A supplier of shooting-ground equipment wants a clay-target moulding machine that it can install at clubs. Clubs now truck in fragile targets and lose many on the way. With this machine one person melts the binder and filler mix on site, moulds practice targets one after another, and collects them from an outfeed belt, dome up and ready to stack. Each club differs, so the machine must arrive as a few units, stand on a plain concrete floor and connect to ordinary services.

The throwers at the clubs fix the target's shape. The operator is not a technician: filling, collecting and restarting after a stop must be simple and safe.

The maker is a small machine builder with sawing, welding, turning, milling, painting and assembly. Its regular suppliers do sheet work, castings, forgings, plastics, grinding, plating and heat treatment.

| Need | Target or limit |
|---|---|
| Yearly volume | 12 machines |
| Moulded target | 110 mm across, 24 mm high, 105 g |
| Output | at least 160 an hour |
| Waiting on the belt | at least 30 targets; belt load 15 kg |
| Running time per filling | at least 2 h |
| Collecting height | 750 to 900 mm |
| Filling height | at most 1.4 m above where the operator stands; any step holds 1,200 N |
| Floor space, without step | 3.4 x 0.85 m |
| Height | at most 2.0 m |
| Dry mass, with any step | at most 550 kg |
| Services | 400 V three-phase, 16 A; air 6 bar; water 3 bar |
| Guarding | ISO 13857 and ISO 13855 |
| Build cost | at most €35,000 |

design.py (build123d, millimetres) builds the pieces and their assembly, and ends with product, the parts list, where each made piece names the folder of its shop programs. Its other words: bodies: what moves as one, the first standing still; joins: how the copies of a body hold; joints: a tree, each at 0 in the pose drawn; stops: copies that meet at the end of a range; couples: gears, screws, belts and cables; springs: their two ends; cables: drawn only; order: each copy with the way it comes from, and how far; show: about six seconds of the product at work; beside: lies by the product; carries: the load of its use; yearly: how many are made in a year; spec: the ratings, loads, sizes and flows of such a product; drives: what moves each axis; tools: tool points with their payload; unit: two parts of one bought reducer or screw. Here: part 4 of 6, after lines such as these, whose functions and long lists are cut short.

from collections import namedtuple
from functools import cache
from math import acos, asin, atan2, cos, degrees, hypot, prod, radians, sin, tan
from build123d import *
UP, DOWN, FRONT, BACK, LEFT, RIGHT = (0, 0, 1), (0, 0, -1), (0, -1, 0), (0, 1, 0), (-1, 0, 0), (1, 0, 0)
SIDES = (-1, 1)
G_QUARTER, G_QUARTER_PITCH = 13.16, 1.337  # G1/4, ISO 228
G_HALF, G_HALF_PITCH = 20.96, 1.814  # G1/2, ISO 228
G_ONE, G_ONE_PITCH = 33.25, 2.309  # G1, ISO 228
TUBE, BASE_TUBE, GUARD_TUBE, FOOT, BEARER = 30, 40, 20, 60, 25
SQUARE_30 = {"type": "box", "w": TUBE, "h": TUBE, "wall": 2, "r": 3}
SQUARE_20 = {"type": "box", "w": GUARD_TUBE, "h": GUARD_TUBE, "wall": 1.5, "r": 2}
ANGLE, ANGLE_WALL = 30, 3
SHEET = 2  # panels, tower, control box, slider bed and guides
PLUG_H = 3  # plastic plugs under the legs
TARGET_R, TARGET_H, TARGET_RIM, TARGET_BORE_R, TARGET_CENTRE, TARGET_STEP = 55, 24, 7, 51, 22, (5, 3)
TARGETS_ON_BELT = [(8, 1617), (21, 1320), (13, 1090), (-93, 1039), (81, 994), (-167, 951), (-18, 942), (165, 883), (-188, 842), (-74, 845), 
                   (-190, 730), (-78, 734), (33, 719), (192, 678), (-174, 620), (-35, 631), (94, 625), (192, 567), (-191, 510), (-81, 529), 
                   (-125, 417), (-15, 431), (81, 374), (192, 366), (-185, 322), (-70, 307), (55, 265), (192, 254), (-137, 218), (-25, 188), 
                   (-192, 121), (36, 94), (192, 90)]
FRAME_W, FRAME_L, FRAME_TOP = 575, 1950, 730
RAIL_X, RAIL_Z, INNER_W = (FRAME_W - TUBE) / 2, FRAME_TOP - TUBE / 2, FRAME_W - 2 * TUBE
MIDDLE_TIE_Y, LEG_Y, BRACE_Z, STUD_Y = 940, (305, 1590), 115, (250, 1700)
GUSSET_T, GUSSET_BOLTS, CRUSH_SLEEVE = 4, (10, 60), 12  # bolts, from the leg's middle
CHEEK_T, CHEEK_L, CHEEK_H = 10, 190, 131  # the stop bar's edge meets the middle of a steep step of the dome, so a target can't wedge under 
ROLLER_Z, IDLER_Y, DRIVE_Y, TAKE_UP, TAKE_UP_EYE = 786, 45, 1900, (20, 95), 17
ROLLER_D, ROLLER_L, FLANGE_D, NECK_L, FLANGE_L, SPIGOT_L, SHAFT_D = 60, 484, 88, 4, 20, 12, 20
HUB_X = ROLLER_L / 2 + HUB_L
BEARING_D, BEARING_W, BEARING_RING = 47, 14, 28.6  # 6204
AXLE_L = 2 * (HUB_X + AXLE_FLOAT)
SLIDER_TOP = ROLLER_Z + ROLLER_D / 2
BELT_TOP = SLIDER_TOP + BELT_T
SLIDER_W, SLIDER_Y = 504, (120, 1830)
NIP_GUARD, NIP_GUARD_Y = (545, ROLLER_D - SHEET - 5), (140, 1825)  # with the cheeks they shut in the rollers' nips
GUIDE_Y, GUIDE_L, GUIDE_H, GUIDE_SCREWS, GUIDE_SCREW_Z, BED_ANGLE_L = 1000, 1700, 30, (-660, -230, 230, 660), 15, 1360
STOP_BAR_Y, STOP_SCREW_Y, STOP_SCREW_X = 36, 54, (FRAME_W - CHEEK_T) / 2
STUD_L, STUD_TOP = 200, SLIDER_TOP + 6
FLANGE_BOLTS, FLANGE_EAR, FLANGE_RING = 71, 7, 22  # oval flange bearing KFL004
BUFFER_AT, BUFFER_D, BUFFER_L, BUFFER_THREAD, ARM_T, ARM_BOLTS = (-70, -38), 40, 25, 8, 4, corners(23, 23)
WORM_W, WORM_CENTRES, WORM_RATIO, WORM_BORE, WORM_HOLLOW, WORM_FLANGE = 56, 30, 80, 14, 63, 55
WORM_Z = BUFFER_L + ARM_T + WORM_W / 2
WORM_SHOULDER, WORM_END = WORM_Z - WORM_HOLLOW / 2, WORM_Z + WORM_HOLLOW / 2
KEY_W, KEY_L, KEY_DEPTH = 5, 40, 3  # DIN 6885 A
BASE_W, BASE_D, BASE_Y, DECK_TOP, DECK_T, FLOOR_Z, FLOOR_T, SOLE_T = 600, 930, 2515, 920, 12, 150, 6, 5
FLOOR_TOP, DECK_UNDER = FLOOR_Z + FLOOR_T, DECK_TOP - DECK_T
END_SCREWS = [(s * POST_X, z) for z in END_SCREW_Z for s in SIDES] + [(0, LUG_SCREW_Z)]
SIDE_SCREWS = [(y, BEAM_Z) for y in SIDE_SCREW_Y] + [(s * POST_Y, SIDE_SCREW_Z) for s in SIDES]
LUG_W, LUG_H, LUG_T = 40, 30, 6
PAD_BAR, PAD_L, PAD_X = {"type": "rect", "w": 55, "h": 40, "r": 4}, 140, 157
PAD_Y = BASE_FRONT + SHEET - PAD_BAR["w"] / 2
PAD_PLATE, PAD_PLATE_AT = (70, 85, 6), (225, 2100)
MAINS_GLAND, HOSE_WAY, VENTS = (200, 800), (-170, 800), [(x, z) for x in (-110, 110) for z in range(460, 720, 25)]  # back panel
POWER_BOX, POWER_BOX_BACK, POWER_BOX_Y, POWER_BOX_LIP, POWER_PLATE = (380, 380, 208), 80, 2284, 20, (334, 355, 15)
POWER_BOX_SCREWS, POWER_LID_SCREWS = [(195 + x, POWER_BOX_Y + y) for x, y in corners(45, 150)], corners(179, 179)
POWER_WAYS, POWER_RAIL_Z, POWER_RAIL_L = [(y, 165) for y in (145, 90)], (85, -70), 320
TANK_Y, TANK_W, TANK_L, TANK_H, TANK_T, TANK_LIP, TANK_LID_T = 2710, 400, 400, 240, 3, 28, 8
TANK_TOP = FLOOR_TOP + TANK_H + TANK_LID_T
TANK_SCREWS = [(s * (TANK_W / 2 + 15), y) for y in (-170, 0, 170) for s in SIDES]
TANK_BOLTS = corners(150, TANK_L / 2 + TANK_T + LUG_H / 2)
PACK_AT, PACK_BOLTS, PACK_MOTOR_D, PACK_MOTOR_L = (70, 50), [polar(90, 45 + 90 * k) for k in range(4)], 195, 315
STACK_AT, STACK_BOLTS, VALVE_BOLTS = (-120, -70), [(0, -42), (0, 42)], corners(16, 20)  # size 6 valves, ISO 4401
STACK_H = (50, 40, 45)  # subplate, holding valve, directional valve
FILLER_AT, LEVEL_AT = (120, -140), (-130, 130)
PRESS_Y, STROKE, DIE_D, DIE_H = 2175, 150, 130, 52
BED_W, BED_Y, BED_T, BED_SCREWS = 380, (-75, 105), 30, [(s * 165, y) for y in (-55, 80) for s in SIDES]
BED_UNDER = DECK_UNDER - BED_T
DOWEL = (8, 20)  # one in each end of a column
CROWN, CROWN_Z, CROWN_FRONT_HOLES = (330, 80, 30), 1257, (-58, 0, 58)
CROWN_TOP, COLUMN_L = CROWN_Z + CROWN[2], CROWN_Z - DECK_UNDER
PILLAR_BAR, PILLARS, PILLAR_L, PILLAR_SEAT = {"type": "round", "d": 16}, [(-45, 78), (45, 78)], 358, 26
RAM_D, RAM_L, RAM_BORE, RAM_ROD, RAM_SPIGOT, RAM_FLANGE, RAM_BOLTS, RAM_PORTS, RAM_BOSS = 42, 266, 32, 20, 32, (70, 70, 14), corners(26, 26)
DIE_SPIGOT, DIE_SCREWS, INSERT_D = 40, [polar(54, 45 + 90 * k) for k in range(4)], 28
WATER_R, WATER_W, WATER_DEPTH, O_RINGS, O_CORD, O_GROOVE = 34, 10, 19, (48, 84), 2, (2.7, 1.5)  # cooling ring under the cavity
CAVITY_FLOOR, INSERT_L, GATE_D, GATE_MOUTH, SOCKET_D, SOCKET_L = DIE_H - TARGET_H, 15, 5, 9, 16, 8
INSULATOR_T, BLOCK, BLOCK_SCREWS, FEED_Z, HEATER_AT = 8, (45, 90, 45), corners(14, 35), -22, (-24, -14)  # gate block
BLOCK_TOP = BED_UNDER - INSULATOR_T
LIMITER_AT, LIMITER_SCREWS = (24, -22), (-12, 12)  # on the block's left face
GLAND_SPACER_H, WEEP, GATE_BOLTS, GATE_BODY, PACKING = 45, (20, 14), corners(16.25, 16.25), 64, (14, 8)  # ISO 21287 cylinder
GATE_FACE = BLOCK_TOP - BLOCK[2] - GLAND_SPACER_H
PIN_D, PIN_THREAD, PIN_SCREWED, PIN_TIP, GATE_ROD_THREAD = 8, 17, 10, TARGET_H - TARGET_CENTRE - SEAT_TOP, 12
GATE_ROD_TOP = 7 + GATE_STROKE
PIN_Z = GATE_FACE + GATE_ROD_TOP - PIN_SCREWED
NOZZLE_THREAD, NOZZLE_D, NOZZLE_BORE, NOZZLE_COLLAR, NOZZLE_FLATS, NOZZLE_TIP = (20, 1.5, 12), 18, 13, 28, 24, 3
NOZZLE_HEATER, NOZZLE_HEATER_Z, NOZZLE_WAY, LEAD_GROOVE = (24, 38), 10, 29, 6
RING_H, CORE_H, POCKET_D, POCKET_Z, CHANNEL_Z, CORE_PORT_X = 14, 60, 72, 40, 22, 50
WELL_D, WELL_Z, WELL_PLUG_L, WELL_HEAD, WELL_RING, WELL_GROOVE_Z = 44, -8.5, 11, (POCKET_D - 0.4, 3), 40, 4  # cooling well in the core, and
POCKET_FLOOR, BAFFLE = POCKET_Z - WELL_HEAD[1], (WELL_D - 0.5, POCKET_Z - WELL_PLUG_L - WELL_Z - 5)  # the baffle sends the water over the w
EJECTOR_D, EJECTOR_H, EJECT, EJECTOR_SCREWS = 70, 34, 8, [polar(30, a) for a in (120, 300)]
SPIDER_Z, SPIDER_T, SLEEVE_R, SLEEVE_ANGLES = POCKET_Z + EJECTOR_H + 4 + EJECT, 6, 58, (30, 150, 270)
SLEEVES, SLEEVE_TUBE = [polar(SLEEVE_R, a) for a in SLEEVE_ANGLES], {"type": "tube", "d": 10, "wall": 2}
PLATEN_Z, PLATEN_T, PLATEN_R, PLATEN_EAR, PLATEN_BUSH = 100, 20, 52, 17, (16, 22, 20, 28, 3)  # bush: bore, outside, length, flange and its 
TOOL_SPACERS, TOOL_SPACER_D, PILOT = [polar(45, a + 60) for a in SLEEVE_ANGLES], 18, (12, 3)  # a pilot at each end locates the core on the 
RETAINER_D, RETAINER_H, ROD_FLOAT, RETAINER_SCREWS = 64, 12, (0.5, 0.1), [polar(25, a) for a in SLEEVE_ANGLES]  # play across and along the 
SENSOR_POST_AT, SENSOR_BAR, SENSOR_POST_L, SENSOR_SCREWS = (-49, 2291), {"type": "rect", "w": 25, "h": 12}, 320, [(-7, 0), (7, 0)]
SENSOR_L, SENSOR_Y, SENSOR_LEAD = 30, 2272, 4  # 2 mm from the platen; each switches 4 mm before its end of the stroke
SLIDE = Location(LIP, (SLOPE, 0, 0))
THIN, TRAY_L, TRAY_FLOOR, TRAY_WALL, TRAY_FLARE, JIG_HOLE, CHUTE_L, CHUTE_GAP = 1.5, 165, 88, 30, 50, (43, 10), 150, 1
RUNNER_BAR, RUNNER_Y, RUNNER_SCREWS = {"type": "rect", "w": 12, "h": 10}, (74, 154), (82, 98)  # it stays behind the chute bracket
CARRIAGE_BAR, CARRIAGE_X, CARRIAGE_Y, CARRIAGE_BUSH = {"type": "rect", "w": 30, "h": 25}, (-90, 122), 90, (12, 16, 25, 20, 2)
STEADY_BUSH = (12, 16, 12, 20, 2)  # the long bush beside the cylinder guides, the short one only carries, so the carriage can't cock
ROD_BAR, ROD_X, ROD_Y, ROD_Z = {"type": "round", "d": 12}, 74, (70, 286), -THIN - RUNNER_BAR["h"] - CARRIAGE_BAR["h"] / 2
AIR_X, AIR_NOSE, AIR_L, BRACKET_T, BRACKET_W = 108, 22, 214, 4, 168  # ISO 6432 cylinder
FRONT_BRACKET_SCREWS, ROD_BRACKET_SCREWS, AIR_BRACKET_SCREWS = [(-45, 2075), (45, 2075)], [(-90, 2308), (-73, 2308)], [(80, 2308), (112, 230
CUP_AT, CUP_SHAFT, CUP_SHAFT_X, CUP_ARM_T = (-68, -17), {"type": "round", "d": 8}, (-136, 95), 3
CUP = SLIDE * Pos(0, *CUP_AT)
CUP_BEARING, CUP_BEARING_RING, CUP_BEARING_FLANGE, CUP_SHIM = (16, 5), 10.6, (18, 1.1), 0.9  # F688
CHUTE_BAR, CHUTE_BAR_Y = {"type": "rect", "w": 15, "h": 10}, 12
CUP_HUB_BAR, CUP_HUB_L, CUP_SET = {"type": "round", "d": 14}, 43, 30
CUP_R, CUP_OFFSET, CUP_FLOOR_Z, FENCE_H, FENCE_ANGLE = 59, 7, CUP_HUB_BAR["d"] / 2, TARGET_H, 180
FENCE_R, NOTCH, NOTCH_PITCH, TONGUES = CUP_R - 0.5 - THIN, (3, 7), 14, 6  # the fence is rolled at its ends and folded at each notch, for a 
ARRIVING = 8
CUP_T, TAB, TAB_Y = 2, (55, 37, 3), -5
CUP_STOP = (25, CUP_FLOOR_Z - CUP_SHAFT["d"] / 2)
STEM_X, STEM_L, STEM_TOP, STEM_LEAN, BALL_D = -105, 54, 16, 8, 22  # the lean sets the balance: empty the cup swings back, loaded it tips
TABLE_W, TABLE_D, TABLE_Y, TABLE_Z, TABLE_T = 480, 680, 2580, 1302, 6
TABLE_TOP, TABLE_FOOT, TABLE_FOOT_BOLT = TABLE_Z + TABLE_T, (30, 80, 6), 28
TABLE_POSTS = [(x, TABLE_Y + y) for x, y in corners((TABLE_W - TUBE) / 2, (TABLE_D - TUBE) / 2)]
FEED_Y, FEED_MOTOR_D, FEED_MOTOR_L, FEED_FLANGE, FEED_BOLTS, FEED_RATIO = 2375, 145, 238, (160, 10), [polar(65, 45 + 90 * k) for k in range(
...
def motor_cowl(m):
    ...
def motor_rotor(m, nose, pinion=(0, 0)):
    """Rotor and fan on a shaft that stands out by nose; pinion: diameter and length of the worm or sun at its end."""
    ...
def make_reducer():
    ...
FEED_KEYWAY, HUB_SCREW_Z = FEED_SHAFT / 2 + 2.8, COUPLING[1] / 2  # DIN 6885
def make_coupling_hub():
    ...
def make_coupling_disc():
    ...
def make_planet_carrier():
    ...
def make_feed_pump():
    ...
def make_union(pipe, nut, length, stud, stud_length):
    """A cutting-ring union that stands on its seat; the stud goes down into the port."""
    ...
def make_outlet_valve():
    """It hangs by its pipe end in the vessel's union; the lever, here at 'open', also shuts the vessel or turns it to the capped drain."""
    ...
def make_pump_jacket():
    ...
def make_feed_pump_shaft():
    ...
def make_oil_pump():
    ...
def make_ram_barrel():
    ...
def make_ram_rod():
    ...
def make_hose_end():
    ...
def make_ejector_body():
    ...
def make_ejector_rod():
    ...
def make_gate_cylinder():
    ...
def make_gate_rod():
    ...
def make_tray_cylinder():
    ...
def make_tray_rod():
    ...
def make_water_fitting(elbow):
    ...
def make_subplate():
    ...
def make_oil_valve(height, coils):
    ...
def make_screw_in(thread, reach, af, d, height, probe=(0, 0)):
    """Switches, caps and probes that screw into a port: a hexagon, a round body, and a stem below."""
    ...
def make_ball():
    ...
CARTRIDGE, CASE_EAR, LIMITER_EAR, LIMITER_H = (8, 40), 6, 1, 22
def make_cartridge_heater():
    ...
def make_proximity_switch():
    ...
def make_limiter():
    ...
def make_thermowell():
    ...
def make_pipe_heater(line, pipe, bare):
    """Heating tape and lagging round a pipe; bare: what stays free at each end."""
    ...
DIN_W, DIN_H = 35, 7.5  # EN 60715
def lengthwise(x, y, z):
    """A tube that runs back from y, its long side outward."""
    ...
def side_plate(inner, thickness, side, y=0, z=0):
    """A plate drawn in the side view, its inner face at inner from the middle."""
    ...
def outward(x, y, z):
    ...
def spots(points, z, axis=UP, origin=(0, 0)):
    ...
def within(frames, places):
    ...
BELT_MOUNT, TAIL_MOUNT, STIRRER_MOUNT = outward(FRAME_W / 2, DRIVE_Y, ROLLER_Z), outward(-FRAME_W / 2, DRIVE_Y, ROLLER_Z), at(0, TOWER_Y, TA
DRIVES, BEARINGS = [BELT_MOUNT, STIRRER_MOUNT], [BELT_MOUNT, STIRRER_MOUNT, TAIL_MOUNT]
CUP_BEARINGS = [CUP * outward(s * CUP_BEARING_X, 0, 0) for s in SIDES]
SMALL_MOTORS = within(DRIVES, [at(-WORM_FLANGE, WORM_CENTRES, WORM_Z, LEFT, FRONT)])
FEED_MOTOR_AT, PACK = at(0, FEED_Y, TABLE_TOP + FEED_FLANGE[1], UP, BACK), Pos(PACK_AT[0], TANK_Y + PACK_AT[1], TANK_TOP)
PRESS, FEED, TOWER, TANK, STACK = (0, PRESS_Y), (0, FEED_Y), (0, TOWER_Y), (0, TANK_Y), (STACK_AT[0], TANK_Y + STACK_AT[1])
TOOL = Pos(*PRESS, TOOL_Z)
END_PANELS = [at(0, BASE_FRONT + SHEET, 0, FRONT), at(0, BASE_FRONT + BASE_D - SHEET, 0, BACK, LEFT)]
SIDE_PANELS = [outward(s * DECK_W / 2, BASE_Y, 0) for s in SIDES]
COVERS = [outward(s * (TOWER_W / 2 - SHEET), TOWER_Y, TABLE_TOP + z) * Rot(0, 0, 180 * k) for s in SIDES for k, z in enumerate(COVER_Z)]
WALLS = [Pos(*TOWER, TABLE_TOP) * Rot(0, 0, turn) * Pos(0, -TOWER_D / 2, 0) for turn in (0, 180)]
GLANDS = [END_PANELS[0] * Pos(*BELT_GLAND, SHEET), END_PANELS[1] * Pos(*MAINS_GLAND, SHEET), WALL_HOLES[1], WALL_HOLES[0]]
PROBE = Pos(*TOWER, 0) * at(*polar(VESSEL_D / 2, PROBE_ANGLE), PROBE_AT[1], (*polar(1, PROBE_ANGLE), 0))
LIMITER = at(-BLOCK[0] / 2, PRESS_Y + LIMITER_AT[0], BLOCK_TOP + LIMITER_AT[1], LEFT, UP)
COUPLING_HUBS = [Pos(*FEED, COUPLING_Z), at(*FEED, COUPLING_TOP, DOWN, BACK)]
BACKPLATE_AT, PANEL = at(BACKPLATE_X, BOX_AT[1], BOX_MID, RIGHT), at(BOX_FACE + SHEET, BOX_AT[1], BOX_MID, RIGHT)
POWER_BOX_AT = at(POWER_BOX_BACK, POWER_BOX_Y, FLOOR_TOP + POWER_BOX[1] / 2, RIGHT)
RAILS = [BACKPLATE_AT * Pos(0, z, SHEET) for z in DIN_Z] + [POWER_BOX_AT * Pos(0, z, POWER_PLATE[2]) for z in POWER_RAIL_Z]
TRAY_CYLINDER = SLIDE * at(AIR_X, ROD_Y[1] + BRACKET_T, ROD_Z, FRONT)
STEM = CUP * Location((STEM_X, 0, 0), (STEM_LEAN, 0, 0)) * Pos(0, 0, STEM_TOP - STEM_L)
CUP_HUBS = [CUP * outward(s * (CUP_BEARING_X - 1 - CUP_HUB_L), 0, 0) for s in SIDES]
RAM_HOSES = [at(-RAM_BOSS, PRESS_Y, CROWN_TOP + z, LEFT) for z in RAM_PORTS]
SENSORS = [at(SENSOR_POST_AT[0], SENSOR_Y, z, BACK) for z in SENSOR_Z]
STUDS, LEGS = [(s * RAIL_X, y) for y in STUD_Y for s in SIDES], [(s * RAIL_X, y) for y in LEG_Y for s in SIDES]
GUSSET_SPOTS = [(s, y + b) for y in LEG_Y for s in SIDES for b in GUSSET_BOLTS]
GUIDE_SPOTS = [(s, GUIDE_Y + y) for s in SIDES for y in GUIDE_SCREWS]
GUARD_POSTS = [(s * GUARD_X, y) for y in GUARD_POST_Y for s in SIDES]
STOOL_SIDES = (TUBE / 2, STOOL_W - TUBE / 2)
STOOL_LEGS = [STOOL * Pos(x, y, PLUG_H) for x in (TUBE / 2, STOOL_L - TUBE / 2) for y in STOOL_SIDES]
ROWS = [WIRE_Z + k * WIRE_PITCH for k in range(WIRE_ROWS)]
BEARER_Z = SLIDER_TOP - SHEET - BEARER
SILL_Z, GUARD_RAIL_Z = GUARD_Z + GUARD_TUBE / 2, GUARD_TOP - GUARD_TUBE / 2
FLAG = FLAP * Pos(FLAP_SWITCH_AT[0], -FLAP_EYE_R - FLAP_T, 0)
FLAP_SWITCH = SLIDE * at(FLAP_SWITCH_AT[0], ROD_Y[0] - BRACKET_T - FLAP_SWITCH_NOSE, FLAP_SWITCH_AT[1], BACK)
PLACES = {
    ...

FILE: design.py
    "Pad": [at(-PAD_X, PAD_Y, DECK_TOP - PAD_BAR["h"] / 2, LEFT), at(PAD_X, PAD_Y, DECK_TOP - PAD_BAR["h"] / 2, RIGHT)],
    "Pad plate": [Pos(s * PAD_PLATE_AT[0], PAD_PLATE_AT[1], DECK_TOP) for s in SIDES],
    "Front panel": [END_PANELS[0] * Pos(0, END_PANEL_Z, 0)],
    "Back panel": [END_PANELS[1] * Pos(0, END_PANEL_Z, 0)],
    "Side panel": within(SIDE_PANELS, [Pos(0, SIDE_PANEL_Z, 0)]),
    "Panel screw": within(END_PANELS, spots(END_SCREWS, SHEET)) + within(SIDE_PANELS, spots(SIDE_SCREWS, SHEET)),
    "Rivet nut": within(END_PANELS, spots(END_SCREWS[:4], 0)) + within(SIDE_PANELS, spots(SIDE_SCREWS, 0)),
    "Wide deck grommet": [Pos(x, y, DECK_UNDER) for x, y, _ in DECK_WAYS[:2]],
    "Deck grommet": [Pos(x, y, DECK_UNDER) for x, y, _ in DECK_WAYS[2:] + DECK_BOX_WAYS],
    "Hose grommet": [END_PANELS[1] * Pos(*HOSE_WAY, 0)],
    "Cable gland": GLANDS,
    "Gland nut": within(GLANDS, [at(0, 0, -SHEET, DOWN)]),
    # power pack
    "Tank tray": [Pos(*TANK, FLOOR_TOP)],
    "Tank end": [at(0, TANK_Y + s * TANK_L / 2, FLOOR_TOP + TANK_H / 2, (0, s, 0)) for s in SIDES],
    "Tank lug": spots(TANK_BOLTS, FLOOR_TOP, origin=TANK),
    "Tank bolt": spots(TANK_BOLTS, FLOOR_TOP + LUG_T, origin=TANK),
    "Tank nut": spots(TANK_SCREWS, FLOOR_TOP + TANK_H - TANK_T, DOWN, TANK),
    "Tank lid": [Pos(*TANK, TANK_TOP - TANK_LID_T)],
    "Tank lid screw": spots(TANK_SCREWS, TANK_TOP, origin=TANK),
    "Oil pump": [PACK],
    "Oil pump rotor": [PACK * Pos(0, 0, BELL_H)],
    "Oil pump bolt": within([PACK], spots(PACK_BOLTS, 10)),
    "Subplate": [Pos(*STACK, TANK_TOP)],
    "Subplate screw": spots(STACK_BOLTS, TANK_TOP + STACK_H[0], origin=STACK),
    "Holding valve": [Pos(*STACK, TANK_TOP + STACK_H[0])],
    "Directional valve": [Pos(*STACK, TANK_TOP + sum(STACK_H[:2]))],
    "Valve screw": spots(VALVE_BOLTS, TANK_TOP + sum(STACK_H), origin=STACK),
    "Pressure switch": [at(STACK[0] + 20, STACK[1] - 52, TANK_TOP + 25, FRONT)],
    "Filler cap": spots([FILLER_AT], TANK_TOP, origin=TANK),
    "Level switch": spots([LEVEL_AT], TANK_TOP, origin=TANK),
    # press
    "Bed": [Pos(*PRESS, DECK_UNDER)],
    "Bed screw": spots(BED_SCREWS, DECK_TOP, origin=PRESS),
    "Guide pillar": spots(PILLARS, DECK_UNDER - PILLAR_SEAT, origin=PRESS),
    "Pillar screw": [at(x, PRESS_Y + y + PILLAR_BAR["d"] / 2 + SCREWS["Pillar screw"][2], DECK_UNDER - BED_T / 2, BACK) for x, y in PILLARS],
    "Water fitting": spots([(s * WATER_R, 0) for s in SIDES], BED_UNDER, DOWN, PRESS),
    "Cavity die": [Pos(*PRESS, DECK_UNDER)],
    "Gate insert": [Pos(*PRESS, DECK_UNDER + CAVITY_FLOOR)],
    "Inner O-ring": [Pos(*PRESS, DECK_UNDER + O_GROOVE[1] / 2)],
    "Outer O-ring": [Pos(*PRESS, DECK_UNDER + O_GROOVE[1] / 2)],
    "Die screw": spots(DIE_SCREWS, BED_UNDER, DOWN, PRESS),
    "Column": spots(COLUMNS, DECK_UNDER, origin=PRESS),
    "Dowel": [Pos(x, PRESS_Y + y, z - DOWEL[1] / 2) for x, y in COLUMNS for z in (DECK_UNDER, CROWN_Z)],
    "Column screw": spots(COLUMN_BOLTS, BED_UNDER, DOWN, PRESS),
    "Crown": [Pos(*PRESS, CROWN_Z)],
    "Crown screw": spots(COLUMN_BOLTS, CROWN_TOP, origin=PRESS),
    "Ram cylinder": [Pos(*PRESS, CROWN_TOP)],
    "Ram rod": [Pos(*PRESS, CROWN_TOP)],
    "Ram screw": spots(RAM_BOLTS, CROWN_TOP + RAM_FLANGE[2], origin=PRESS),
    "Hose end": RAM_HOSES,

    "Sensor post": [Pos(*SENSOR_POST_AT, DECK_TOP)],
    "Sensor post screw": spots(SENSOR_SCREWS, DECK_UNDER, DOWN, SENSOR_POST_AT),
    "Proximity switch": SENSORS,
    "Switch nut": within(SENSORS, [Pos(0, 0, SENSOR_POST_AT[1] + SENSOR_BAR["h"] / 2 - SENSOR_Y)]),
    # upper tool
    "Core": [TOOL],
    "Channel plug": [TOOL * outward(s * (DIE_D / 2 - 0.5), 0, CHANNEL_Z) for s in SIDES],
    "Well plug": [TOOL * Pos(0, 0, POCKET_Z - WELL_PLUG_L)],
    "Well baffle": [TOOL * at(-SHEET / 2, 0, POCKET_Z - WELL_PLUG_L - BAFFLE[1] / 2, RIGHT)],
    "Well O-ring": [TOOL * Pos(0, 0, POCKET_Z - WELL_PLUG_L + WELL_GROOVE_Z)],
    "Water elbow": [TOOL * at(s * CORE_PORT_X, 0, CORE_H, UP, (s, 0, 0)) for s in SIDES],
    "Stripper ring": [TOOL],
    "Stripper sleeve": within([TOOL], spots(SLEEVES, RING_H)),
    "Return spring": within([TOOL], spots(SLEEVES, CORE_H)),
    "Stripper cylinder": [TOOL * Pos(0, 0, POCKET_Z)],
    "Stripper rod": [TOOL * Pos(0, 0, POCKET_Z)],
    "Stripper cylinder screw": within([TOOL], spots(EJECTOR_SCREWS, POCKET_Z + EJECTOR_H)),
    "Spider": [TOOL * Pos(0, 0, SPIDER_Z)],
    "Spider screw": [TOOL * Pos(0, 0, SPIDER_Z + SPIDER_T)],
    "Sleeve screw": within([TOOL], spots(SLEEVES, SPIDER_Z + SPIDER_T)),
    "Tool spacer": within([TOOL], spots(TOOL_SPACERS, CORE_H)),
    "Platen": [TOOL * Pos(0, 0, PLATEN_Z)],
    "Platen bush": within([TOOL], spots(PILLARS, PLATEN_Z + PLATEN_T)),
    "Platen screw": within([TOOL], spots(TOOL_SPACERS, PLATEN_Z + PLATEN_T)),
    "Rod button": [TOOL * Pos(0, 0, PLATEN_Z + PLATEN_T)],
    "Retainer": [TOOL * Pos(0, 0, PLATEN_Z + PLATEN_T)],
    "Retainer screw": within([TOOL], spots(RETAINER_SCREWS, PLATEN_Z + PLATEN_T + RETAINER_H)),
    # gate and feed
    "Gate block": [Pos(*PRESS, BLOCK_TOP)],
    "Nozzle": [Pos(*PRESS, BLOCK_TOP)],
    "Nozzle heater": [Pos(*PRESS, BLOCK_TOP + NOZZLE_HEATER_Z)],
    "Insulator": [Pos(*PRESS, BLOCK_TOP)],
    "Block screw": spots(BLOCK_SCREWS, BLOCK_TOP - BLOCK[2], DOWN, PRESS),
    "Cartridge heater": [at(-CARTRIDGE[1] / 2, PRESS_Y + HEATER_AT[0], BLOCK_TOP + HEATER_AT[1], RIGHT)],
    "Heater screw": [at(0, PRESS_Y + HEATER_AT[0] - CARTRIDGE[0] / 2 - SCREWS["Heater screw"][2], BLOCK_TOP + HEATER_AT[1], FRONT)],
    "Limiter": [LIMITER],
    "Limiter screw": within([LIMITER], spots([(x, 0) for x in LIMITER_SCREWS], LIMITER_EAR)),
    "Gate packing": [Pos(*PRESS, BLOCK_TOP - BLOCK[2])],
    "Gland spacer": [Pos(*PRESS, GATE_FACE)],
    "Gate cylinder": [Pos(*PRESS, GATE_FACE)],
    "Gate rod": [Pos(*PRESS, GATE_FACE)],
    "Gate pin": [Pos(*PRESS, PIN_Z)],
    "Pin nut": [Pos(*PRESS, GATE_FACE + GATE_ROD_TOP)],
    "Gate screw": spots(GATE_BOLTS, GATE_FACE - GATE_BODY, DOWN, PRESS),
    "Delivery pipe": [Pos(*FEED, DECK_TOP)],
    "Suction pipe": [Pos(*FEED, DECK_TOP)],
    "Delivery heater": [Pos(*FEED, DECK_TOP)],
    "Suction heater": [Pos(*FEED, DECK_TOP)],
    "Delivery union": [at(*FEED, DECK_TOP + INSULATOR_T, DOWN)],
    "Suction union": [at(0, FEED_Y + PUMP_INLET_Y, DECK_TOP + PUMP_INLET_Z, BACK)],
    "Outlet union": [at(0, SUCTION_Y, VESSEL_Z, DOWN)],
    "Outlet valve": [Pos(0, SUCTION_Y, VALVE_TOP)],
    "Pump insulator": [Pos(*FEED, DECK_TOP)],
    "Feed pump": [Pos(*FEED, DECK_TOP)],
    "Pump jacket": [Pos(*FEED, DECK_TOP)],
    "Feed pump shaft": [Pos(*FEED, DECK_TOP)],
    "Feed pump screw": spots(PUMP_SCREWS, DECK_UNDER, DOWN, FEED),
    "Coupling hub": COUPLING_HUBS,
    "Coupling disc": [Pos(*FEED, COUPLING_Z + COUPLING[1])],
    "Coupling screw": within(COUPLING_HUBS, [at(-FEED_SHAFT / 2 - SCREWS["Coupling screw"][2], 0, HUB_SCREW_Z, LEFT)]),
    "Coupling guard": [Pos(*FEED, DECK_TOP + PUMP_H - PUMP_NECK)],
    "Feed reducer": [Pos(*FEED, TABLE_TOP)],
    "Planet carrier": [at(*FEED, TABLE_TOP, UP, BACK)],
    "Feed motor": [FEED_MOTOR_AT],
    "Feed motor cowl": [FEED_MOTOR_AT],
    "Feed motor rotor": [FEED_MOTOR_AT],
    "Feed motor bolt": spots(FEED_BOLTS, TABLE_Z, DOWN, FEED),
    # tray, chute and cup
    "Chute bracket": [Pos(0, bracket_heel(FRONT_LEG_Y), DECK_TOP)],
    "Rod bracket": [Pos(0, bracket_heel(REAR_LEG_Y), DECK_TOP)],
    "Cylinder bracket": [Pos(0, bracket_heel(REAR_LEG_Y), DECK_TOP)],
    "Bracket bolt": spots(FRONT_BRACKET_SCREWS + ROD_BRACKET_SCREWS + AIR_BRACKET_SCREWS, DECK_TOP + BRACKET_T),
    "Cup arm": [SLIDE * side_plate(BRACKET_W / 2, CUP_ARM_T, s) for s in SIDES],
    "Chute bar": [SLIDE * at(-BRACKET_W / 2, CHUTE_BAR_Y, -2 * THIN - CHUTE_GAP - CHUTE_BAR["h"] / 2, RIGHT)],
    "Cup stop": [CUP * at(-BRACKET_W / 2, *CUP_STOP, RIGHT)],
    "Chute": [SLIDE],
    "Tray": [SLIDE],
    "Runner": [SLIDE * at(0, RUNNER_Y[1], -THIN - RUNNER_BAR["h"] / 2, FRONT)],
    "Runner screw": [SLIDE * at(0, y, ROD_Z - CARRIAGE_BAR["h"] / 2, DOWN) for y in RUNNER_SCREWS],
    "Carriage": [SLIDE * at(CARRIAGE_X[0], CARRIAGE_Y, ROD_Z, RIGHT)],
    "Carriage bush": [SLIDE * at(ROD_X, CARRIAGE_Y + CARRIAGE_BAR["w"] / 2, ROD_Z, BACK)],
    "Steady bush": [SLIDE * at(-ROD_X, CARRIAGE_Y + CARRIAGE_BAR["w"] / 2, ROD_Z, BACK)],
    "Guide rod": [SLIDE * at(s * ROD_X, ROD_Y[0], ROD_Z, BACK) for s in SIDES],
    "Rod screw": [SLIDE * at(s * ROD_X, y, ROD_Z, way) for y, way in ((ROD_Y[0] - BRACKET_T, FRONT), (ROD_Y[1] + BRACKET_T, BACK)) for s in SIDES],
    "Tray cylinder": [TRAY_CYLINDER],
    "Tray rod": [TRAY_CYLINDER],
    "Nose nut": [TRAY_CYLINDER * Pos(0, 0, BRACKET_T)],
    "Rod nut": [SLIDE * at(AIR_X, CARRIAGE_Y + CARRIAGE_BAR["w"] / 2, ROD_Z, BACK)],
    "Cup floor": [CUP * Pos(0, CUP_OFFSET, CUP_FLOOR_Z)],
    "Cup fence": [CUP * Pos(0, CUP_OFFSET, CUP_FLOOR_Z + CUP_T)],
    "Cup tab": [CUP * at(0, TAB_Y, CUP_FLOOR_Z - TAB[1] / 2, FRONT)],
    "Cup hub": CUP_HUBS,
    "Hub screw": within(CUP_HUBS, [at(0, -CUP_SHAFT["d"] / 2 - 4, CUP_SET, FRONT)]),
    "Cup outer ring": within(CUP_BEARINGS, [Pos(0, 0, CUP_BEARING[1] - CUP_BEARING_FLANGE[1])]),
    "Cup inner ring": CUP_BEARINGS,
    "Cup shim": within(CUP_BEARINGS, [Pos(0, 0, -CUP_SHIM)]),
    "Cup shaft": [CUP * at(CUP_SHAFT_X[0], 0, 0, RIGHT)],
    "Weight stem": [STEM],
    "Stem screw": [STEM * Pos(0, 0, STEM_L)],
    "Weight ball": [STEM * at(0, 0, 0, DOWN)],
    # table, vessel and tower
    "Table foot": spots(TABLE_POSTS, DECK_TOP),
    "Table screw": spots(DECK_TAPS[8], DECK_TOP + TABLE_FOOT[2]),
    "Table post": spots(TABLE_POSTS, DECK_TOP + TABLE_FOOT[2]),
    "Post rivet nut": [at(x, BAY_BACK, z, BACK) for x, z in BAY_SCREWS],
    "Table rail": [lengthwise(s * (TABLE_W - TUBE) / 2, TABLE_Y - TABLE_D / 2, TABLE_Z - TUBE / 2) for s in SIDES],
    "Table tie": [at(-TABLE_W / 2, TABLE_Y + s * (TABLE_D - TUBE) / 2, TABLE_Z - TUBE / 2, RIGHT, (0, s, 0)) for s in SIDES],
    "Table plate": [Pos(0, TABLE_Y, TABLE_Z)],
    "Table grommet": [Pos(x, y, TABLE_Z) for x, y, _ in TABLE_WAYS],
    "Vessel floor": [Pos(*TOWER, VESSEL_Z)],
    "Vessel shell": [Pos(*TOWER, VESSEL_Z + VESSEL_FLOOR_T)],
    "Vessel leg": spots(VESSEL_LEGS, TABLE_TOP, origin=TOWER),
    "Vessel screw": spots(VESSEL_LEGS, TABLE_Z, DOWN, TOWER),
    "Thermowell": [PROBE],
    "Stirrer gland": [Pos(*TOWER, GLAND_Z)],
    "Stirrer bush": [Pos(*TOWER, GLAND_Z + GLAND_SEAT_Z)],
    "Stirrer bearing screw": spots(STIRRER_BOLTS, TABLE_Z - FLANGE_EAR, DOWN),
    "Stirrer bearing nut": spots(STIRRER_BOLTS, TABLE_TOP),
    "Stirrer shaft": [STIRRER_MOUNT],
    "Stirrer cap": [Pos(*TOWER, CAP_Z)],
    "Stirrer bell": [Pos(*TOWER, PADDLE_Z[0])],
    "Stirrer blade": [Location((*TOWER, z), turn + 90 * k) * at(0, PADDLE_T / 2, 0, FRONT) for k, z in enumerate(PADDLE_Z) for turn in (0, 180)],
    "Band heater": [Pos(*TOWER, z) for z in HEATER_Z],
    "Lagging": [Pos(*TOWER, VESSEL_Z + VESSEL_FLOOR_T)],
    "Tower wall": WALLS,
    "Tower foot": within(WALLS, [Pos(0, SHEET + TOWER_FOOT[1] / 2, 0)]),
    "Tower screw": spots(TOWER_SCREWS, TABLE_TOP + TOWER_FOOT[2]),
    "Tower roof": [Pos(*TOWER, TABLE_TOP + TOWER_H)],
    "Tower cover": COVERS,
    "Cover screw": within(COVERS, spots(COVER_SCREWS, SHEET)),
    "Cover nut": within(COVERS, spots(COVER_SCREWS, -SHEET, DOWN)),
    "Seam strap": [outward(s * (TOWER_W / 2 - 2 * SHEET), TOWER_Y, TABLE_TOP + TOWER_H / 2) for s in SIDES],
    "Seam screw": within(COVERS, spots([SEAM_SCREW], SHEET)),
    "Seam nut": within(COVERS, spots([SEAM_SCREW], -SHEET, DOWN)),
    "Tower lid": [Pos(*TOWER, TABLE_TOP + TOWER_H + ROOF_T)],
    "Lid knob": [Pos(*TOWER, TABLE_TOP + TOWER_H + ROOF_T + LID_T)],
    "Lid nut": [at(*TOWER, TABLE_TOP + TOWER_H + ROOF_T, DOWN)],
    "Thermocouple": [PROBE * Pos(0, 0, PROBE_BOSS[1])],
    "Heater socket": [Pos(*SOCKET_AT, TABLE_TOP)],
    "Socket screw": spots([(0, y) for y in SOCKET_SCREWS], TABLE_TOP + CASE_EAR, origin=SOCKET_AT),
    # worm drives: the belt's is the first, the stirrer's the second
    "Flange bearing": BEARINGS,
    "Bearing insert": BEARINGS,
    "Insert screw": within(BEARINGS, [at(JOURNAL_R + 5, 0, INSERT_SCREW_Z, RIGHT)]),
    "Bearing screw": within([BELT_MOUNT, TAIL_MOUNT], spots([(0, s * FLANGE_BOLTS / 2) for s in SIDES], FLANGE_EAR)),
    "Key": within(DRIVES, [at(WORM_BORE / 2 - KEY_DEPTH, 0, WORM_Z, RIGHT, UP)]),
    "Rubber buffer": within(DRIVES, [Pos(*BUFFER_AT, 0)]),
    "Buffer screw": within(DRIVES, [Pos(*BUFFER_AT, BUFFER_L + ARM_T)]),
    "Torque arm": within(DRIVES, [Pos(0, 0, BUFFER_L)]),
    "Arm screw": within(DRIVES, spots(ARM_BOLTS, BUFFER_L, DOWN)),
    "Worm box": within(DRIVES, [Pos(0, 0, WORM_Z)]),
    "Worm wheel": within(DRIVES, [Pos(0, 0, WORM_Z)]),
    "Worm motor": SMALL_MOTORS,
    "Worm motor cowl": SMALL_MOTORS,
    "Worm motor rotor": SMALL_MOTORS,
    "End washer": within(DRIVES, [Pos(0, 0, WORM_END)]),
    "End screw": within(DRIVES, [Pos(0, 0, WORM_END + 1.5)]),
    # controls and air
    "Post": spots(GUARD_POSTS, DECK_TOP) + spots(BOX_SCREWS, DECK_TOP, origin=BOX_AT),
    "Box floor": [Pos(*BOX_AT, BOX_Z)],
    "Box shell": [Pos(*BOX_AT, BOX_MID)],
    "Box roof": [Pos(*BOX_AT, BOX_Z + BOX[2] - SHEET)],
    "Box grommet": spots([SOCKET_WAY], BOX_Z + BOX[2] - SHEET, origin=BOX_AT),
    "Floor grommet": spots(BOX_WAYS, BOX_Z, origin=BOX_AT),
    "Earth stud": [BACKPLATE_AT * Pos(95, -115, SHEET), PANEL * at(115, -100, -SHEET, DOWN), at(BOX_AT[0], 2830, DECK_UNDER, DOWN), at(-90, 2850, TABLE_Z, DOWN),
                   WALLS[1] * at(70, SHEET, 110, BACK), outward(FRAME_W / 2, 1785, FRAME_TOP + 12)],
    "Box screw": spots(BOX_SCREWS, BOX_Z + SHEET, origin=BOX_AT),
    "Backplate": [BACKPLATE_AT],
    "Standoff": within([BACKPLATE_AT], spots(BACKPLATE_SCREWS, -STANDOFF_L)),
    "Backplate screw": within([BACKPLATE_AT], spots(BACKPLATE_SCREWS, SHEET)),
    "DIN rail": RAILS[:2],
    "DIN screw": within([BACKPLATE_AT], spots(DIN_SPOTS, SHEET + 1)),
    "DIN nut": within([BACKPLATE_AT], spots(DIN_SPOTS, 0, DOWN)),
    "Power box": [POWER_BOX_AT],
    "Power box screw": spots(POWER_BOX_SCREWS, FLOOR_TOP + SHEET),
    "Power grommet": [POWER_BOX_AT * at(POWER_BOX[0] / 2 - SHEET, y, z, RIGHT) for y, z in POWER_WAYS],
    "Power rail": RAILS[2:],
    "Power rail screw": within([POWER_BOX_AT], spots(POWER_RAIL_SPOTS, POWER_PLATE[2] + 1)),
    "Power lid": [POWER_BOX_AT * Pos(0, 0, POWER_BOX[2])],
    "Power lid screw": within([POWER_BOX_AT], spots(POWER_LID_SCREWS, POWER_BOX[2] + SHEET)),
    **{name: [RAILS[rail] * Pos(x, 0, DIN_H) for x in places] for name, (*_, rail, places) in GEAR.items()},
    "Control panel": [PANEL * Pos(0, 0, -SHEET)],
    "Control panel screw": within([PANEL], spots(PANEL_SCREWS, 0)),
    "Box nut": within([PANEL], spots(PANEL_SCREWS, -2 * SHEET, DOWN)),
    "Stop contacts": within([PANEL], spots([STOP_AT], 0)),
    "Make contact": within([PANEL], spots(BUTTONS[1::2], 0)),
    "Break contact": within([PANEL], spots(BUTTONS[::2], 0)),
    "Lamp block": within([PANEL], spots(LAMPS, 0)),
    "Switch block": within([PANEL], spots([ISOLATOR_AT], 0)),
    "Stop button": within([PANEL], spots([STOP_AT], 0)),
    "Signal lamp": within([PANEL], spots(LAMPS, 0)),
    "Black button": within([PANEL], spots(BUTTONS[1::2], 0)),
    "Red button": within([PANEL], spots(BUTTONS[::2], 0)),
    "Isolator": within([PANEL], spots([ISOLATOR_AT], 0)),
    "Panel nut": within([PANEL], spots(PANEL_DEVICES, -SHEET, DOWN)),
    "Temperature controller": within([PANEL], spots(CONTROLLERS, 0)),
    "Air valve": spots(AIR_VALVES, DECK_TOP),
    "Air valve screw": spots(DECK_TAPS[3], DECK_TOP + 18),
    "Air regulator": [Pos(*REGULATOR_AT, DECK_TOP)],
    "Dump valve": [Pos(*DUMP_AT, DECK_TOP)],
    "Regulator screw": spots(DECK_TAPS[5], DECK_TOP + 3),
    # guard
    "Guard top front": [at(-GUARD_W / 2, GUARD_Y, GUARD_RAIL_Z, RIGHT, FRONT)],
    "Guard top side": [lengthwise(s * GUARD_X, GUARD_FRONT, GUARD_RAIL_Z) for s in SIDES],
    "Guard left sill": [lengthwise(-GUARD_X, GUARD_FRONT, SILL_Z)],
    "Guard right sill": [lengthwise(GUARD_X, GUARD_FRONT, SILL_Z)],
    "Guard front sill": [at(s * GUARD_W / 2, GUARD_Y, SILL_Z, (-s, 0, 0), FRONT) for s in SIDES],
    "Portal post": [at(s * (PORTAL_W - GUARD_TUBE) / 2, GUARD_Y, PORTAL_Z[1], DOWN, (s, 0, 0)) for s in SIDES],
    "Portal lintel": [at(-PORTAL_W / 2, GUARD_Y, PORTAL_Z[1] - GUARD_TUBE / 2, RIGHT, UP)],
    "Long wire": spots([(s * x, y) for s in SIDES for x, y in [*[(k * UPRIGHT_PITCH, MESH_Y) for k in (2, 3, 4)], *[(MESH_X, SIDE_UPRIGHT_Y + k * UPRIGHT_PITCH) for k in range(6)]]], GUARD_Z + 4),
    "Mesh bar": spots([(s * MESH_X, SIDE_UPRIGHT_Y + 6 * UPRIGHT_PITCH) for s in SIDES], GUARD_Z + 4),
    "Short wire": spots([(k * UPRIGHT_PITCH, MESH_Y) for k in (-1, 0, 1)], GUARD_TOP - 4 - SHORT_WIRE_L),
    "Hoop wire": [Pos(0, WIRE_Y, z) for z in ROWS[LOW_ROWS:]],
    "Corner wire": [Location((0, WIRE_Y, z), (0, roll, 0)) for roll in (180, 0) for z in ROWS[:LOW_ROWS]],
    "Pad bolt": spots(GUARD_POSTS[:2], GUARD_Z + SQUARE_20["wall"]),
    "Pad nut": spots(GUARD_POSTS[:2], DECK_TOP - PAD_BAR["h"], DOWN),
    "Guard screw": spots(GUARD_POSTS[2:], GUARD_Z + SQUARE_20["wall"]),
    "Guard switch": [Pos(-GUARD_X, GUARD_SWITCH_Y, DECK_TOP)],
    "Guard switch screw": spots(DECK_TAPS[4], DECK_TOP + CASE_EAR),
    "Flap": [FLAP],
    "Flap pin": [at(-FLAP_PIN_L / 2, GUARD_Y, FLAP_Z, RIGHT)],
    "Flap pin nut": [outward(s * PORTAL_W / 2, GUARD_Y, FLAP_Z) for s in SIDES],
    "Flap flag": [FLAG],
    "Flag screw": [FLAG * at(0, -FLAG_T, -length, FRONT) for length in FLAG_SCREWS],
    "Flag washer": [FLAG * at(0, FLAP_T, -length, BACK) for length in FLAG_SCREWS],
    "Flag nut": [FLAG * at(0, FLAP_T + 0.8, -length, BACK) for length in FLAG_SCREWS],
    "Flap switch": [FLAP_SWITCH],

    "Flap switch nut": within([FLAP_SWITCH], [at(0, 0, FLAP_SWITCH_NOSE, DOWN), Pos(0, 0, FLAP_SWITCH_NOSE + BRACKET_T)]),
    "Left skirt": [side_plate(SKIRT_X - SKIRT_T, SKIRT_T, -1, SKIRT_MID, DECK_TOP + SKIRT_H / 2)],
    "Right skirt": [side_plate(SKIRT_X - SKIRT_T, SKIRT_T, 1, SKIRT_MID, DECK_TOP + SKIRT_H / 2)],
    "Skirt grommet": [at(-SKIRT_X + SKIRT_T, GUARD_SWITCH_Y, DECK_TOP + GUARD_LEAD_Z, LEFT)],
    "Left front skirt": [Pos(0, SKIRT_Y, DECK_TOP)],
    "Right front skirt": [Pos(0, SKIRT_Y, DECK_TOP)],
    "Skirt washer": spots(SKIRT_SPOTS, DECK_TOP + SKIRT_T),
    "Skirt screw": spots(SKIRT_SPOTS, DECK_TOP + SKIRT_T + 1.6),
    "Left bay panel": [Location((0, BAY_FRONT + BAY_SIDES[-1][0] / 2, DECK_TOP), 180)],
    "Right bay panel": [Pos(0, BAY_FRONT + BAY_SIDES[1][0] / 2, DECK_TOP)],
    "Rear bay panel": [Pos(0, BAY_BACK, BAY_Z)],
    "Bay foot screw": [Pos(s * BAY_FOOT_X, y, DECK_TOP + SHEET) for s, y in BAY_SPOTS],
    "Bay top screw": [Pos(s * BAY_TOP_X, y, TABLE_TOP + SHEET) for s, y in BAY_SPOTS],
    "Bay screw": [at(x, BAY_BACK + SHEET, z, BACK) for x, z in BAY_SCREWS],
    "Bay grommet": [at(x, BAY_BACK, z, BACK) for x, z in BAY_WAYS],
    "Guard roof": [Pos(0, PRESS_Y, GUARD_ROOF_Z)],
    "Guard hood": [Pos(0, PRESS_Y, TABLE_TOP)],
    "Hood washer": spots(HOOD_SCREWS, TABLE_TOP + HOOD_T, origin=(0, PRESS_Y)),
    "Hood screw": spots(HOOD_SCREWS, TABLE_TOP + HOOD_T + 1.6, origin=(0, PRESS_Y)),
    # conveyor
    "Rail": [lengthwise(s * RAIL_X, 0, RAIL_Z) for s in SIDES],
    "End tie": [at(-FRAME_W / 2, FRAME_L / 2 + s * (FRAME_L - TUBE) / 2, RAIL_Z, RIGHT, (0, s, 0)) for s in SIDES],
    "Cross tie": [at(-INNER_W / 2, y, z, RIGHT) for y, z in [(MIDDLE_TIE_Y, RAIL_Z), *[(y, BRACE_Z) for y in LEG_Y]]],
    "Front cheek": [side_plate(FRAME_W / 2 - CHEEK_T, CHEEK_T, s, 0, FRAME_TOP) for s in SIDES],
    "Rear cheek": [side_plate(FRAME_W / 2 - CHEEK_T, CHEEK_T, s, FRAME_L, FRAME_TOP) for s in SIDES],
    "Leg": spots(LEGS, PLUG_H),
    "Tube plug": spots(LEGS, PLUG_H) + STOOL_LEGS,
    "Gusset": [side_plate(FRAME_W / 2, GUSSET_T, s, y, RAIL_Z) for y in LEG_Y for s in SIDES],
    "Gusset bolt": [outward(s * (FRAME_W / 2 + GUSSET_T), y, RAIL_Z) for s, y in GUSSET_SPOTS],
    "Crush sleeve": [outward(s * INNER_W / 2, y, RAIL_Z) for s, y in GUSSET_SPOTS] + [at(x, y, FRAME_TOP, DOWN) if x > 0 else at(x, y, FRAME_TOP - TUBE) for x, y in STUDS],
    "Bearer sleeve": spots(STUDS, BEARER_Z),
    "Gusset nut": [at(s * INNER_W / 2, y, RAIL_Z, (-s, 0, 0)) for s, y in GUSSET_SPOTS],
    "Stud": spots(STUDS, STUD_TOP),
    "Stud nut": spots(STUDS, FRAME_TOP - TUBE, DOWN) + spots(STUDS, FRAME_TOP) + spots(STUDS, BEARER_Z, DOWN),
    "Dome nut": spots(STUDS, BEARER_Z + BEARER),
    "Bearer": [at(-FRAME_W / 2, y, BEARER_Z + BEARER / 2, RIGHT) for y in STUD_Y],
    "Slider bed": [Pos(0, sum(SLIDER_Y) / 2, SLIDER_TOP - SHEET)],
    "Nip guard": [at(0, y, SLIDER_TOP - SHEET - NIP_GUARD[1] / 2, BACK) for y in NIP_GUARD_Y],
    "Bed angle": [at(s * (SLIDER_W / 2 + ANGLE_WALL), GUIDE_Y - s * BED_ANGLE_L / 2, SLIDER_TOP - SHEET - ANGLE_WALL, (0, s, 0), (-s, 0, 0)) for s in SIDES],
    "Guide": [Location((s * SLIDER_W / 2, GUIDE_Y, SLIDER_TOP), 180 * (s < 0)) for s in SIDES],
    "Guide screw": [at(s * (SLIDER_W / 2 - SHEET), y, SLIDER_TOP + GUIDE_SCREW_Z, (-s, 0, 0)) for s, y in GUIDE_SPOTS],
    "Guide nut": [outward(s * (SLIDER_W / 2 + ANGLE_WALL), y, SLIDER_TOP + GUIDE_SCREW_Z) for s, y in GUIDE_SPOTS],
    "Stop bar": [at(FRAME_W / 2, STOP_BAR_Y, FRAME_TOP + CHEEK_H + ANGLE_WALL, LEFT)],
    "Stop bar washer": [Pos(s * STOP_SCREW_X, STOP_SCREW_Y, FRAME_TOP + CHEEK_H + ANGLE_WALL) for s in SIDES],
    "Stop bar screw": [Pos(s * STOP_SCREW_X, STOP_SCREW_Y, FRAME_TOP + CHEEK_H + ANGLE_WALL + 1) for s in SIDES],
    "Roller tube": [at(-ROLLER_L / 2, y, ROLLER_Z, RIGHT) for y in (IDLER_Y, DRIVE_Y)],
    "Idler hub": [outward(s * ROLLER_L / 2, IDLER_Y, ROLLER_Z) for s in SIDES],
    "Idler outer ring": [outward(s * (HUB_X - BEARING_W), IDLER_Y, ROLLER_Z) for s in SIDES],
    "Idler inner ring": [outward(s * (HUB_X - BEARING_W), IDLER_Y, ROLLER_Z) for s in SIDES],
    "Idler axle": [at(-AXLE_L / 2, IDLER_Y, ROLLER_Z, RIGHT)],
    "Axle spacer": [outward(s * AXLE_L / 2, IDLER_Y, ROLLER_Z) for s in SIDES],
    "Axle washer": [outward(s * FRAME_W / 2, IDLER_Y, ROLLER_Z) for s in SIDES],
    "Axle bolt": [outward(s * (FRAME_W / 2 + 2), IDLER_Y, ROLLER_Z) for s in SIDES],
    "Drive hub": [outward(s * ROLLER_L / 2, DRIVE_Y, ROLLER_Z) for s in SIDES],
    "Drive stub": [BELT_MOUNT],
    "Tail stub": [TAIL_MOUNT],
    "Belt": [Pos(0, (IDLER_Y + DRIVE_Y) / 2, ROLLER_Z)],
    "Target": spots(TARGETS_ON_BELT, BELT_TOP) + [CUP * at(0, CUP_OFFSET + TARGET_R + ARRIVING - FENCE_R, CUP_FLOOR_Z + CUP_T + TARGET_H, DOWN)],
    # stool
    "Stool long leg": STOOL_LEGS[:2],
    "Stool short leg": STOOL_LEGS[2:],
    "Stool post": [STOOL * Pos(STOOL_STEP - TUBE / 2, y, STOOL_LOW) for y in STOOL_SIDES],
    "Stool top rail": [STOOL * at(0, y, STOOL_HIGH - TUBE / 2, RIGHT) for y in STOOL_SIDES],
    "Stool low rail": [STOOL * at(TUBE, y, STOOL_LOW - TUBE / 2, RIGHT) for y in STOOL_SIDES],
    "Stool cross": [STOOL * at(x, TUBE, z - TUBE / 2, BACK) for x, z in STOOL_CROSSES],
    "High tread": [STOOL * Pos(0, 0, STOOL_HIGH)],
    "Low tread": [STOOL * Pos(LOW_TREAD_X, 0, STOOL_LOW)],
    "Tread screw": [STOOL * at(x, y, z - SQUARE_30["wall"], DOWN) for x, z in STOOL_CROSSES[:4] for y in TREAD_SCREW_Y],
}


def placed(name, piece):
    return [place * piece for place in PLACES[name]]


if __name__ == "__main__":
    assembly = Compound(children=[
        *placed("Sole", make_sole()),  # Sole
        *placed("Foot", make_foot()),  # Foot
        *placed("Cross sill", make_cross_sill()),  # Cross sill
        *placed("Side sill", make_side_sill()),  # Side sill
        *placed("Floor plate", make_floor_plate()),  # Floor plate
        *placed("Upright", make_upright()),  # Upright
        *placed("Panel lug", make_panel_lug()),  # Panel lug
        *placed("Cross beam", make_cross_beam()),  # Cross beam
        *placed("Side beam", make_side_beam()),  # Side beam
        *placed("Middle beam", make_middle_beam()),  # Middle beam
        *placed("Deck", make_deck()),  # Deck
        *placed("Pad", make_pad()),  # Pad
        *placed("Pad plate", make_pad_plate()),  # Pad plate
        *placed("Front panel", make_front_panel()),  # Front panel
        *placed("Back panel", make_back_panel()),  # Back panel
        *placed("Side panel", make_side_panel()),  # Side panel
        *placed("Panel screw", make_screw("Panel screw")),  # Panel screw
        *placed("Rivet nut", make_rivet_nut()),  # Rivet nut
        *placed("Wide deck grommet", make_grommet(HOSE_WAY_D, DECK_T)),  # Wide deck grommet
        *placed("Deck grommet", make_grommet(BOX_WAY_D, DECK_T)),  # Deck grommet
        *placed("Hose grommet", make_grommet(HOSE_WAY_D, SHEET)),  # Hose grommet
        *placed("Cable gland", make_cable_gland()),  # Cable gland
        *placed("Gland nut", make_nut(16, 20, 5)),  # Gland nut
        *placed("Tank tray", make_tank_tray()),  # Tank tray
        *placed("Tank end", make_tank_end()),  # Tank end
        *placed("Tank lug", make_tank_lug()),  # Tank lug
        *placed("Tank bolt", make_screw("Tank bolt")),  # Tank bolt
        *placed("Tank nut", make_clinch_nut(6)),  # Tank nut
        *placed("Tank lid", make_tank_lid()),  # Tank lid
        *placed("Tank lid screw", make_screw("Tank lid screw")),  # Tank lid screw
        *placed("Oil pump", make_oil_pump()),  # Oil pump
        *placed("Oil pump rotor", motor_rotor(PACK_MOTOR, PACK_NOSE)),  # Oil pump rotor
        *placed("Oil pump bolt", make_screw("Oil pump bolt")),  # Oil pump bolt
        *placed("Subplate", make_subplate()),  # Subplate
        *placed("Subplate screw", make_screw("Subplate screw")),  # Subplate screw
        *placed("Holding valve", make_oil_valve(STACK_H[1], coils=False)),  # Holding valve
        *placed("Directional valve", make_oil_valve(STACK_H[2], coils=True)),  # Directional valve
        *placed("Valve screw", make_screw("Valve screw")),  # Valve screw
        *placed("Pressure switch", make_screw_in(G_QUARTER, 10, 24, 23, 55)),  # Pressure switch
        *placed("Filler cap", make_screw_in(20, 12, 27, 46, 42)),  # Filler cap
        *placed("Level switch", make_screw_in(20, 12, 27, 24, 45, (16, 150))),  # Level switch
        *placed("Bed", make_bed()),  # Bed
        *placed("Bed screw", make_screw("Bed screw")),  # Bed screw
        *placed("Guide pillar", make_guide_pillar()),  # Guide pillar
        *placed("Pillar screw", make_screw("Pillar screw")),  # Pillar screw
        *placed("Water fitting", make_water_fitting(elbow=False)),  # Water fitting
        *placed("Cavity die", make_cavity_die()),  # Cavity die
        *placed("Gate insert", make_gate_insert()),  # Gate insert
        *placed("Inner O-ring", make_o_ring(O_RINGS[0])),  # Inner O-ring
        *placed("Outer O-ring", make_o_ring(O_RINGS[1])),  # Outer O-ring
        *placed("Die screw", make_screw("Die screw")),  # Die screw
        *placed("Column", make_column()),  # Column
        *placed("Dowel", make_dowel()),  # Dowel
        *placed("Column screw", make_screw("Column screw")),  # Column screw
        *placed("Crown", make_crown()),  # Crown
        *placed("Crown screw", make_screw("Crown screw")),  # Crown screw
        *placed("Ram cylinder", make_ram_barrel()),  # Ram cylinder
        *placed("Ram rod", make_ram_rod()),  # Ram rod
        *placed("Ram screw", make_screw("Ram screw")),  # Ram screw
        *placed("Hose end", make_hose_end()),  # Hose end
        *placed("Sensor post", make_sensor_post()),  # Sensor post
        *placed("Sensor post screw", make_screw("Sensor post screw")),  # Sensor post screw
        *placed("Proximity switch", make_proximity_switch()),  # Proximity switch
        *placed("Switch nut", make_nut(12, 17, 4)),  # Switch nut
        *placed("Core", make_core()),  # Core
        *placed("Channel plug", make_taper_plug()),  # Channel plug
        *placed("Well plug", make_well_plug()),  # Well plug
        *placed("Well baffle", make_well_baffle()),  # Well baffle
        *placed("Well O-ring", make_o_ring(WELL_RING)),  # Well O-ring
        *placed("Water elbow", make_water_fitting(elbow=True)),  # Water elbow
        *placed("Stripper ring", make_stripper_ring()),  # Stripper ring
        *placed("Stripper sleeve", make_stripper_sleeve()),  # Stripper sleeve
        *placed("Return spring", make_return_spring()),  # Return spring
        *placed("Stripper cylinder", make_ejector_body()),  # Stripper cylinder
        *placed("Stripper rod", make_ejector_rod()),  # Stripper rod
        *placed("Stripper cylinder screw", make_screw("Stripper cylinder screw")),  # Stripper cylinder screw
        *placed("Spider", make_spider()),  # Spider
        *placed("Spider screw", make_screw("Spider screw")),  # Spider screw
        *placed("Sleeve screw", make_screw("Sleeve screw")),  # Sleeve screw
        *placed("Tool spacer", make_tool_spacer()),  # Tool spacer
        *placed("Platen", make_platen()),  # Platen
        *placed("Platen bush", make_bush(*PLATEN_BUSH)),  # Platen bush
        *placed("Platen screw", make_screw("Platen screw")),  # Platen screw
        *placed("Rod button", make_rod_button()),  # Rod button
        *placed("Retainer", make_retainer()),  # Retainer
        *placed("Retainer screw", make_screw("Retainer screw")),  # Retainer screw
        *placed("Gate block", make_gate_block()),  # Gate block
        *placed("Nozzle", make_nozzle()),  # Nozzle
        *placed("Nozzle heater", make_ring(NOZZLE_D, *NOZZLE_HEATER)),  # Nozzle heater
        *placed("Insulator", make_insulator()),  # Insulator
        *placed("Block screw", make_screw("Block screw")),  # Block screw
        *placed("Cartridge heater", make_cartridge_heater()),  # Cartridge heater
        *placed("Heater screw", make_screw("Heater screw")),  # Heater screw
        *placed("Limiter", make_limiter()),  # Limiter
        *placed("Limiter screw", make_screw("Limiter screw")),  # Limiter screw
        *placed("Gate packing", make_seal(PIN_D, *PACKING)),  # Gate packing
        *placed("Gland spacer", make_gland_spacer()),  # Gland spacer
        *placed("Gate cylinder", make_gate_cylinder()),  # Gate cylinder
        *placed("Gate rod", make_gate_rod()),  # Gate rod
        *placed("Gate pin", make_gate_pin()),  # Gate pin
        *placed("Pin nut", make_nut(8, 13, 4)),  # Pin nut
        *placed("Gate screw", make_screw("Gate screw")),  # Gate screw
        *placed("Delivery pipe", make_delivery_pipe()),  # Delivery pipe
        *placed("Suction pipe", make_suction_pipe()),  # Suction pipe
        *placed("Delivery heater", make_pipe_heater(DELIVERY_LINE, DELIVERY, (UNION_SOCKET + 1, PIPE_SOCKET + 5))),  # Delivery heater
        *placed("Suction heater", make_pipe_heater(SUCTION_LINE, SUCTION, (UNION_SOCKET + 1, UNION_SOCKET + 1))),  # Suction heater
        *placed("Delivery union", make_union(DELIVERY, 30, UNION_L, G_HALF, UNION_STUD)),  # Delivery union
        *placed("Suction union", make_union(SUCTION, SUCTION_NUT, UNION_L, G_ONE, UNION_STUD)),  # Suction union
        *placed("Outlet union", make_union(SUCTION, SUCTION_NUT, OUTLET_L, OUTLET_D, VESSEL_FLOOR_T)),  # Outlet union
        *placed("Outlet valve", make_outlet_valve()),  # Outlet valve
        *placed("Pump insulator", make_pump_insulator()),  # Pump insulator
        *placed("Feed pump", make_feed_pump()),  # Feed pump
        *placed("Pump jacket", make_pump_jacket()),  # Pump jacket
        *placed("Feed pump shaft", make_feed_pump_shaft()),  # Feed pump shaft
        *placed("Feed pump screw", make_screw("Feed pump screw")),  # Feed pump screw
        *placed("Coupling hub", make_coupling_hub()),  # Coupling hub
        *placed("Coupling disc", make_coupling_disc()),  # Coupling disc
        *placed("Coupling screw", make_screw("Coupling screw")),  # Coupling screw
        *placed("Coupling guard", make_coupling_guard()),  # Coupling guard
        *placed("Feed reducer", make_reducer()),  # Feed reducer
        *placed("Planet carrier", make_planet_carrier()),  # Planet carrier
        *placed("Feed motor", motor_frame(FEED_MOTOR, FEED_BOLTS, FEED_MOTOR_LUGS)),  # Feed motor
        *placed("Feed motor cowl", motor_cowl(FEED_MOTOR)),  # Feed motor cowl
        *placed("Feed motor rotor", motor_rotor(FEED_MOTOR, SUN_NOSE)),  # Feed motor rotor
        *placed("Feed motor bolt", make_screw("Feed motor bolt")),  # Feed motor bolt
        *placed("Chute bracket", make_chute_bracket()),  # Chute bracket
        *placed("Rod bracket", make_rod_bracket()),  # Rod bracket
        *placed("Cylinder bracket", make_cylinder_bracket()),  # Cylinder bracket
        *placed("Bracket bolt", make_screw("Bracket bolt")),  # Bracket bolt
        *placed("Cup arm", make_cup_arm()),  # Cup arm
        *placed("Chute bar", make_chute_bar()),  # Chute bar
        *placed("Cup stop", make_cup_stop()),  # Cup stop
        *placed("Chute", make_chute()),  # Chute
        *placed("Tray", make_tray()),  # Tray
        *placed("Runner", make_runner()),  # Runner
        *placed("Runner screw", make_screw("Runner screw")),  # Runner screw
        *placed("Carriage", make_carriage()),  # Carriage
        *placed("Carriage bush", make_bush(*CARRIAGE_BUSH)),  # Carriage bush
        *placed("Steady bush", make_bush(*STEADY_BUSH)),  # Steady bush
        *placed("Guide rod", make_guide_rod()),  # Guide rod
        *placed("Rod screw", make_screw("Rod screw")),  # Rod screw
        *placed("Tray cylinder", make_tray_cylinder()),  # Tray cylinder
        *placed("Tray rod", make_tray_rod()),  # Tray rod
        *placed("Nose nut", make_nut(AIR_NOSE, 27, 8)),  # Nose nut
        *placed("Rod nut", make_nut(10, 16, 5)),  # Rod nut
        *placed("Cup floor", make_cup_floor()),  # Cup floor
        *placed("Cup fence", make_cup_fence()),  # Cup fence
        *placed("Cup tab", make_cup_tab()),  # Cup tab
        *placed("Cup hub", make_cup_hub()),  # Cup hub
        *placed("Hub screw", make_screw("Hub screw")),  # Hub screw
        *placed("Cup outer ring", make_flanged_ring(CUP_BEARING_RING, *CUP_BEARING, *CUP_BEARING_FLANGE)),  # Cup outer ring
        *placed("Cup inner ring", make_ring(CUP_SHAFT["d"], CUP_BEARING_RING, CUP_BEARING[1])),  # Cup inner ring
        *placed("Cup shim", make_ring(8.1, 10.4, CUP_SHIM)),  # Cup shim
        *placed("Cup shaft", make_cup_shaft()),  # Cup shaft
        *placed("Weight stem", make_weight_stem()),  # Weight stem
        *placed("Stem screw", make_screw("Stem screw")),  # Stem screw
        *placed("Weight ball", make_ball()),  # Weight ball
        *placed("Table foot", make_table_foot()),  # Table foot
        *placed("Table screw", make_screw("Table screw")),  # Table screw
        *placed("Table post", make_table_post()),  # Table post
        *placed("Post rivet nut", make_rivet_nut()),  # Post rivet nut
        *placed("Table rail", make_table_rail()),  # Table rail
        *placed("Table tie", make_table_tie()),  # Table tie
        *placed("Table plate", make_table_plate()),  # Table plate
        *placed("Table grommet", make_grommet(LEAD_WAY_D, TABLE_T)),  # Table grommet
        *placed("Vessel floor", make_vessel_floor()),  # Vessel floor
        *placed("Vessel shell", make_vessel_shell()),  # Vessel shell
        *placed("Vessel leg", make_vessel_leg()),  # Vessel leg
        *placed("Vessel screw", make_screw("Vessel screw")),  # Vessel screw
        *placed("Thermowell", make_thermowell()),  # Thermowell
        *placed("Stirrer gland", make_stirrer_gland()),  # Stirrer gland
        *placed("Stirrer bush", make_ring(GLAND_BUSH[0], GLAND_BUSH[1] + 0.045, GLAND_BUSH[2])),  # Stirrer bush
        *placed("Stirrer bearing screw", make_screw("Stirrer bearing screw")),  # Stirrer bearing screw
        *placed("Stirrer bearing nut", make_lock_nut(8)),  # Stirrer bearing nut
        *placed("Stirrer shaft", make_stirrer_shaft()),  # Stirrer shaft
        *placed("Stirrer cap", make_stirrer_cap()),  # Stirrer cap
        *placed("Stirrer bell", make_stirrer_bell()),  # Stirrer bell
        *placed("Stirrer blade", make_stirrer_blade()),  # Stirrer blade
